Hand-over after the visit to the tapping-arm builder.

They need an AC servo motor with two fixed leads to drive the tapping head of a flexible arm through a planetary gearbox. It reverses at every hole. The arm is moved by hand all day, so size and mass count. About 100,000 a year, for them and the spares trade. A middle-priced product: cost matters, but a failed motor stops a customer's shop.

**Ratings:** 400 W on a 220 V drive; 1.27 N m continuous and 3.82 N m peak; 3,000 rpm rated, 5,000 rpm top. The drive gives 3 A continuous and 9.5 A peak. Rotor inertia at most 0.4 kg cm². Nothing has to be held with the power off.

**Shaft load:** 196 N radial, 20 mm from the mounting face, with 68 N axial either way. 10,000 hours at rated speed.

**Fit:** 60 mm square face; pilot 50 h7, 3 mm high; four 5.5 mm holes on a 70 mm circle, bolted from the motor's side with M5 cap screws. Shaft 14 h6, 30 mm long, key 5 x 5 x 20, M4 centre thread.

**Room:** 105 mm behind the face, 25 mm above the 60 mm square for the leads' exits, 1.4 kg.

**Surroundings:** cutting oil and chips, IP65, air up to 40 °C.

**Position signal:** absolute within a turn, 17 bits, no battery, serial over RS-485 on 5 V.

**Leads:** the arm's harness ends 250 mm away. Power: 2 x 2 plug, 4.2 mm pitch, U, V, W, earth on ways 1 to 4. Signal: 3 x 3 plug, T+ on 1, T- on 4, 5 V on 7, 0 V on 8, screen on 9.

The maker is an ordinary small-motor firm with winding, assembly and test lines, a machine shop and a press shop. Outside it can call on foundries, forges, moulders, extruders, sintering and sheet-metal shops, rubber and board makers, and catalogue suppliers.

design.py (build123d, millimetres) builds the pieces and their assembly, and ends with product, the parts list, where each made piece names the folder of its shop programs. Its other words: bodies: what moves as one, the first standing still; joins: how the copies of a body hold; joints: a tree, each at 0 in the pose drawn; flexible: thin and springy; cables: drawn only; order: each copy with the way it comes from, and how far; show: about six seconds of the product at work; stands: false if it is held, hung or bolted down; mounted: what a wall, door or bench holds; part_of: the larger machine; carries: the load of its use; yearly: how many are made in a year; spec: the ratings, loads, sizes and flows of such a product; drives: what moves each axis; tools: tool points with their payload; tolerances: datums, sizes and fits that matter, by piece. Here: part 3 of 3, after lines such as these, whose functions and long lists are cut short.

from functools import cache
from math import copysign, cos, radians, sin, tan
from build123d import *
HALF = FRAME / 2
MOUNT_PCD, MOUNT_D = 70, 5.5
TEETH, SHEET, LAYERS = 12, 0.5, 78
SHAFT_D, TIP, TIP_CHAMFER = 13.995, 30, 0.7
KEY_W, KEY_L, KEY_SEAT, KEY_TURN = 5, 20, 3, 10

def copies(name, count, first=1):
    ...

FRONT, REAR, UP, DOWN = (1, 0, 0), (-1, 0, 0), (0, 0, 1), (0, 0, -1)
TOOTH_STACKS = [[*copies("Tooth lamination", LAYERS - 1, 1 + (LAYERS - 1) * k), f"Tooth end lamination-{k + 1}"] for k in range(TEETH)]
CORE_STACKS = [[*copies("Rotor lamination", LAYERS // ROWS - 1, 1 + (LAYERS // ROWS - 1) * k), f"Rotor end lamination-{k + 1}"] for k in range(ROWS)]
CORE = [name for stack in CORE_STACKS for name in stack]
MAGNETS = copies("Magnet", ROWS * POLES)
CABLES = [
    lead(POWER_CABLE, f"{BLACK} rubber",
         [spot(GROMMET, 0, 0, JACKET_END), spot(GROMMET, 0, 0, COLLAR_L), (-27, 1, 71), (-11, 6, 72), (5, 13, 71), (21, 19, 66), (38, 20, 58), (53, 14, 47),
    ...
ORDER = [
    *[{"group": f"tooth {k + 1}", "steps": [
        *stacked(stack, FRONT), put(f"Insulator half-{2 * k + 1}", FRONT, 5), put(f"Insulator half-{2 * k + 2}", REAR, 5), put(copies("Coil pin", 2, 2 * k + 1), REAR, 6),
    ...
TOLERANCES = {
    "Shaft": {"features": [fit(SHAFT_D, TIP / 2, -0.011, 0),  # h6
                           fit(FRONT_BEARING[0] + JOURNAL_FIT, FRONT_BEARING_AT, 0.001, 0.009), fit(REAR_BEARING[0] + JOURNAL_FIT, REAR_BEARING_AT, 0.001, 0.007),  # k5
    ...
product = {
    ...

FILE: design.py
    "joints": [{"name": "shaft", "type": "hinge", "on": "frame", "moves": "rotor", "at": [0, 0, HALF], "axis": FRONT}],
    "drives": [{"joint": "shaft", "by": ["Coil-1", "Magnet-1"], "rated": 1.27, "peak": 3.82, "speed": 5000 * 6, "brake": False}],
    "tools": [{"on": "Shaft-1", "at": [TIP - KEY_L / 2, 0, HALF], "payload_kg": 20}],
    "stands": False,
    "mounted": ["Front flange-1"],
    "part_of": "flexible-arm tapping machine",
    "carries": [{"on": ["Shaft-1"], "newtons": 196}],
    "spec": {"grams": 1200, "volts": 220, "watts": 400, "ip": 65,
             "mates": [["Front flange-1", f"PCD {MOUNT_PCD}"], ["Shaft-1", "M4"]],
             "loads": [{"on": "Shaft-1", "newtons": 196, "way": DOWN, "at": [TIP - KEY_L / 2, 0, HALF]},
                       *[{"on": "Shaft-1", "newtons": 68, "way": axial, "at": [TIP, 0, HALF]} for axial in (REAR, FRONT)], {"joint": "shaft", "newton_metres": 3.82}]},
    "show": [{"move": {"shaft": 1080}, "seconds": 2.5}, {"move": {"shaft": 0}, "seconds": 1.8},
             *[{"move": {"shaft": 90 * k}, "seconds": 0.45} for k in range(1, 5)]],
    "cables": CABLES,
    "tolerances": TOLERANCES,
    "bodies": {"frame": ["Housing-1"],
               "rotor": ["Shaft-1", "Key-1", *copies("Balance plate", 2), "Magnet wrap-1", "Front bearing inner ring-1", "Rear bearing inner ring-1",
                         "Encoder hub-1", "Code disc-1", "Hub screw-1", *MAGNETS, *CORE]},
    "joins": [*[[name, "Shaft-1", "press"] for name in ("Key-1", "Front bearing inner ring-1", "Rear bearing inner ring-1", *copies("Balance plate", 2), *CORE)],
              *[[a, b, "press"] for stack in TOOTH_STACKS + CORE_STACKS for a, b in zip(stack, stack[1:])],  # the interlocks
              *[[TOOTH_STACKS[k - 1][LAYERS // 2], TOOTH_STACKS[k][LAYERS // 2], "weld"] for k in range(TEETH)],
              *[[name, "Magnet wrap-1", "glue"] for name in MAGNETS],  # each magnet is also glued to its flat of the core
              ["Hub screw-1", "Shaft-1", "glue"], *[[name, "Front flange-1", "glue"] for name in copies("Frame screw", 4)],  # removable thread-locker
              ["Code disc-1", "Encoder hub-1", "glue"], ["Shaft seal-1", "Front flange-1", "press"], ["Rear bearing outer ring-1", "Rear shield-1", "press"],
              *[[name, "Housing-1", "press"] for name in copies("Dowel", 3)],
              *[[name, "Encoder board-1", "solder"] for name in ("Receiver-1", "Board connector-1")], ["Board plug-1", "Board connector-1", "snap"],
              *[[f"Coil pin-{2 * k + i}", other, how] for k in range(TEETH) for i in (1, 2)
                for other, how in ((f"Insulator half-{2 * k + 2}", "press"), (f"Coil-{k + 1}", "solder"), ("Connection ring-1", "solder"))],
              *[[name, other, how] for name in copies("Phase tab", 3) for other, how in (("Phase socket-1", "press"), ("Connection ring-1", "solder"))],
              *[[name, "Potting-1", "glue"] for name in ("Housing-1", "Connection ring-1", "Phase socket-1", *copies("Coil", TEETH))]],
    "order": ORDER,
}
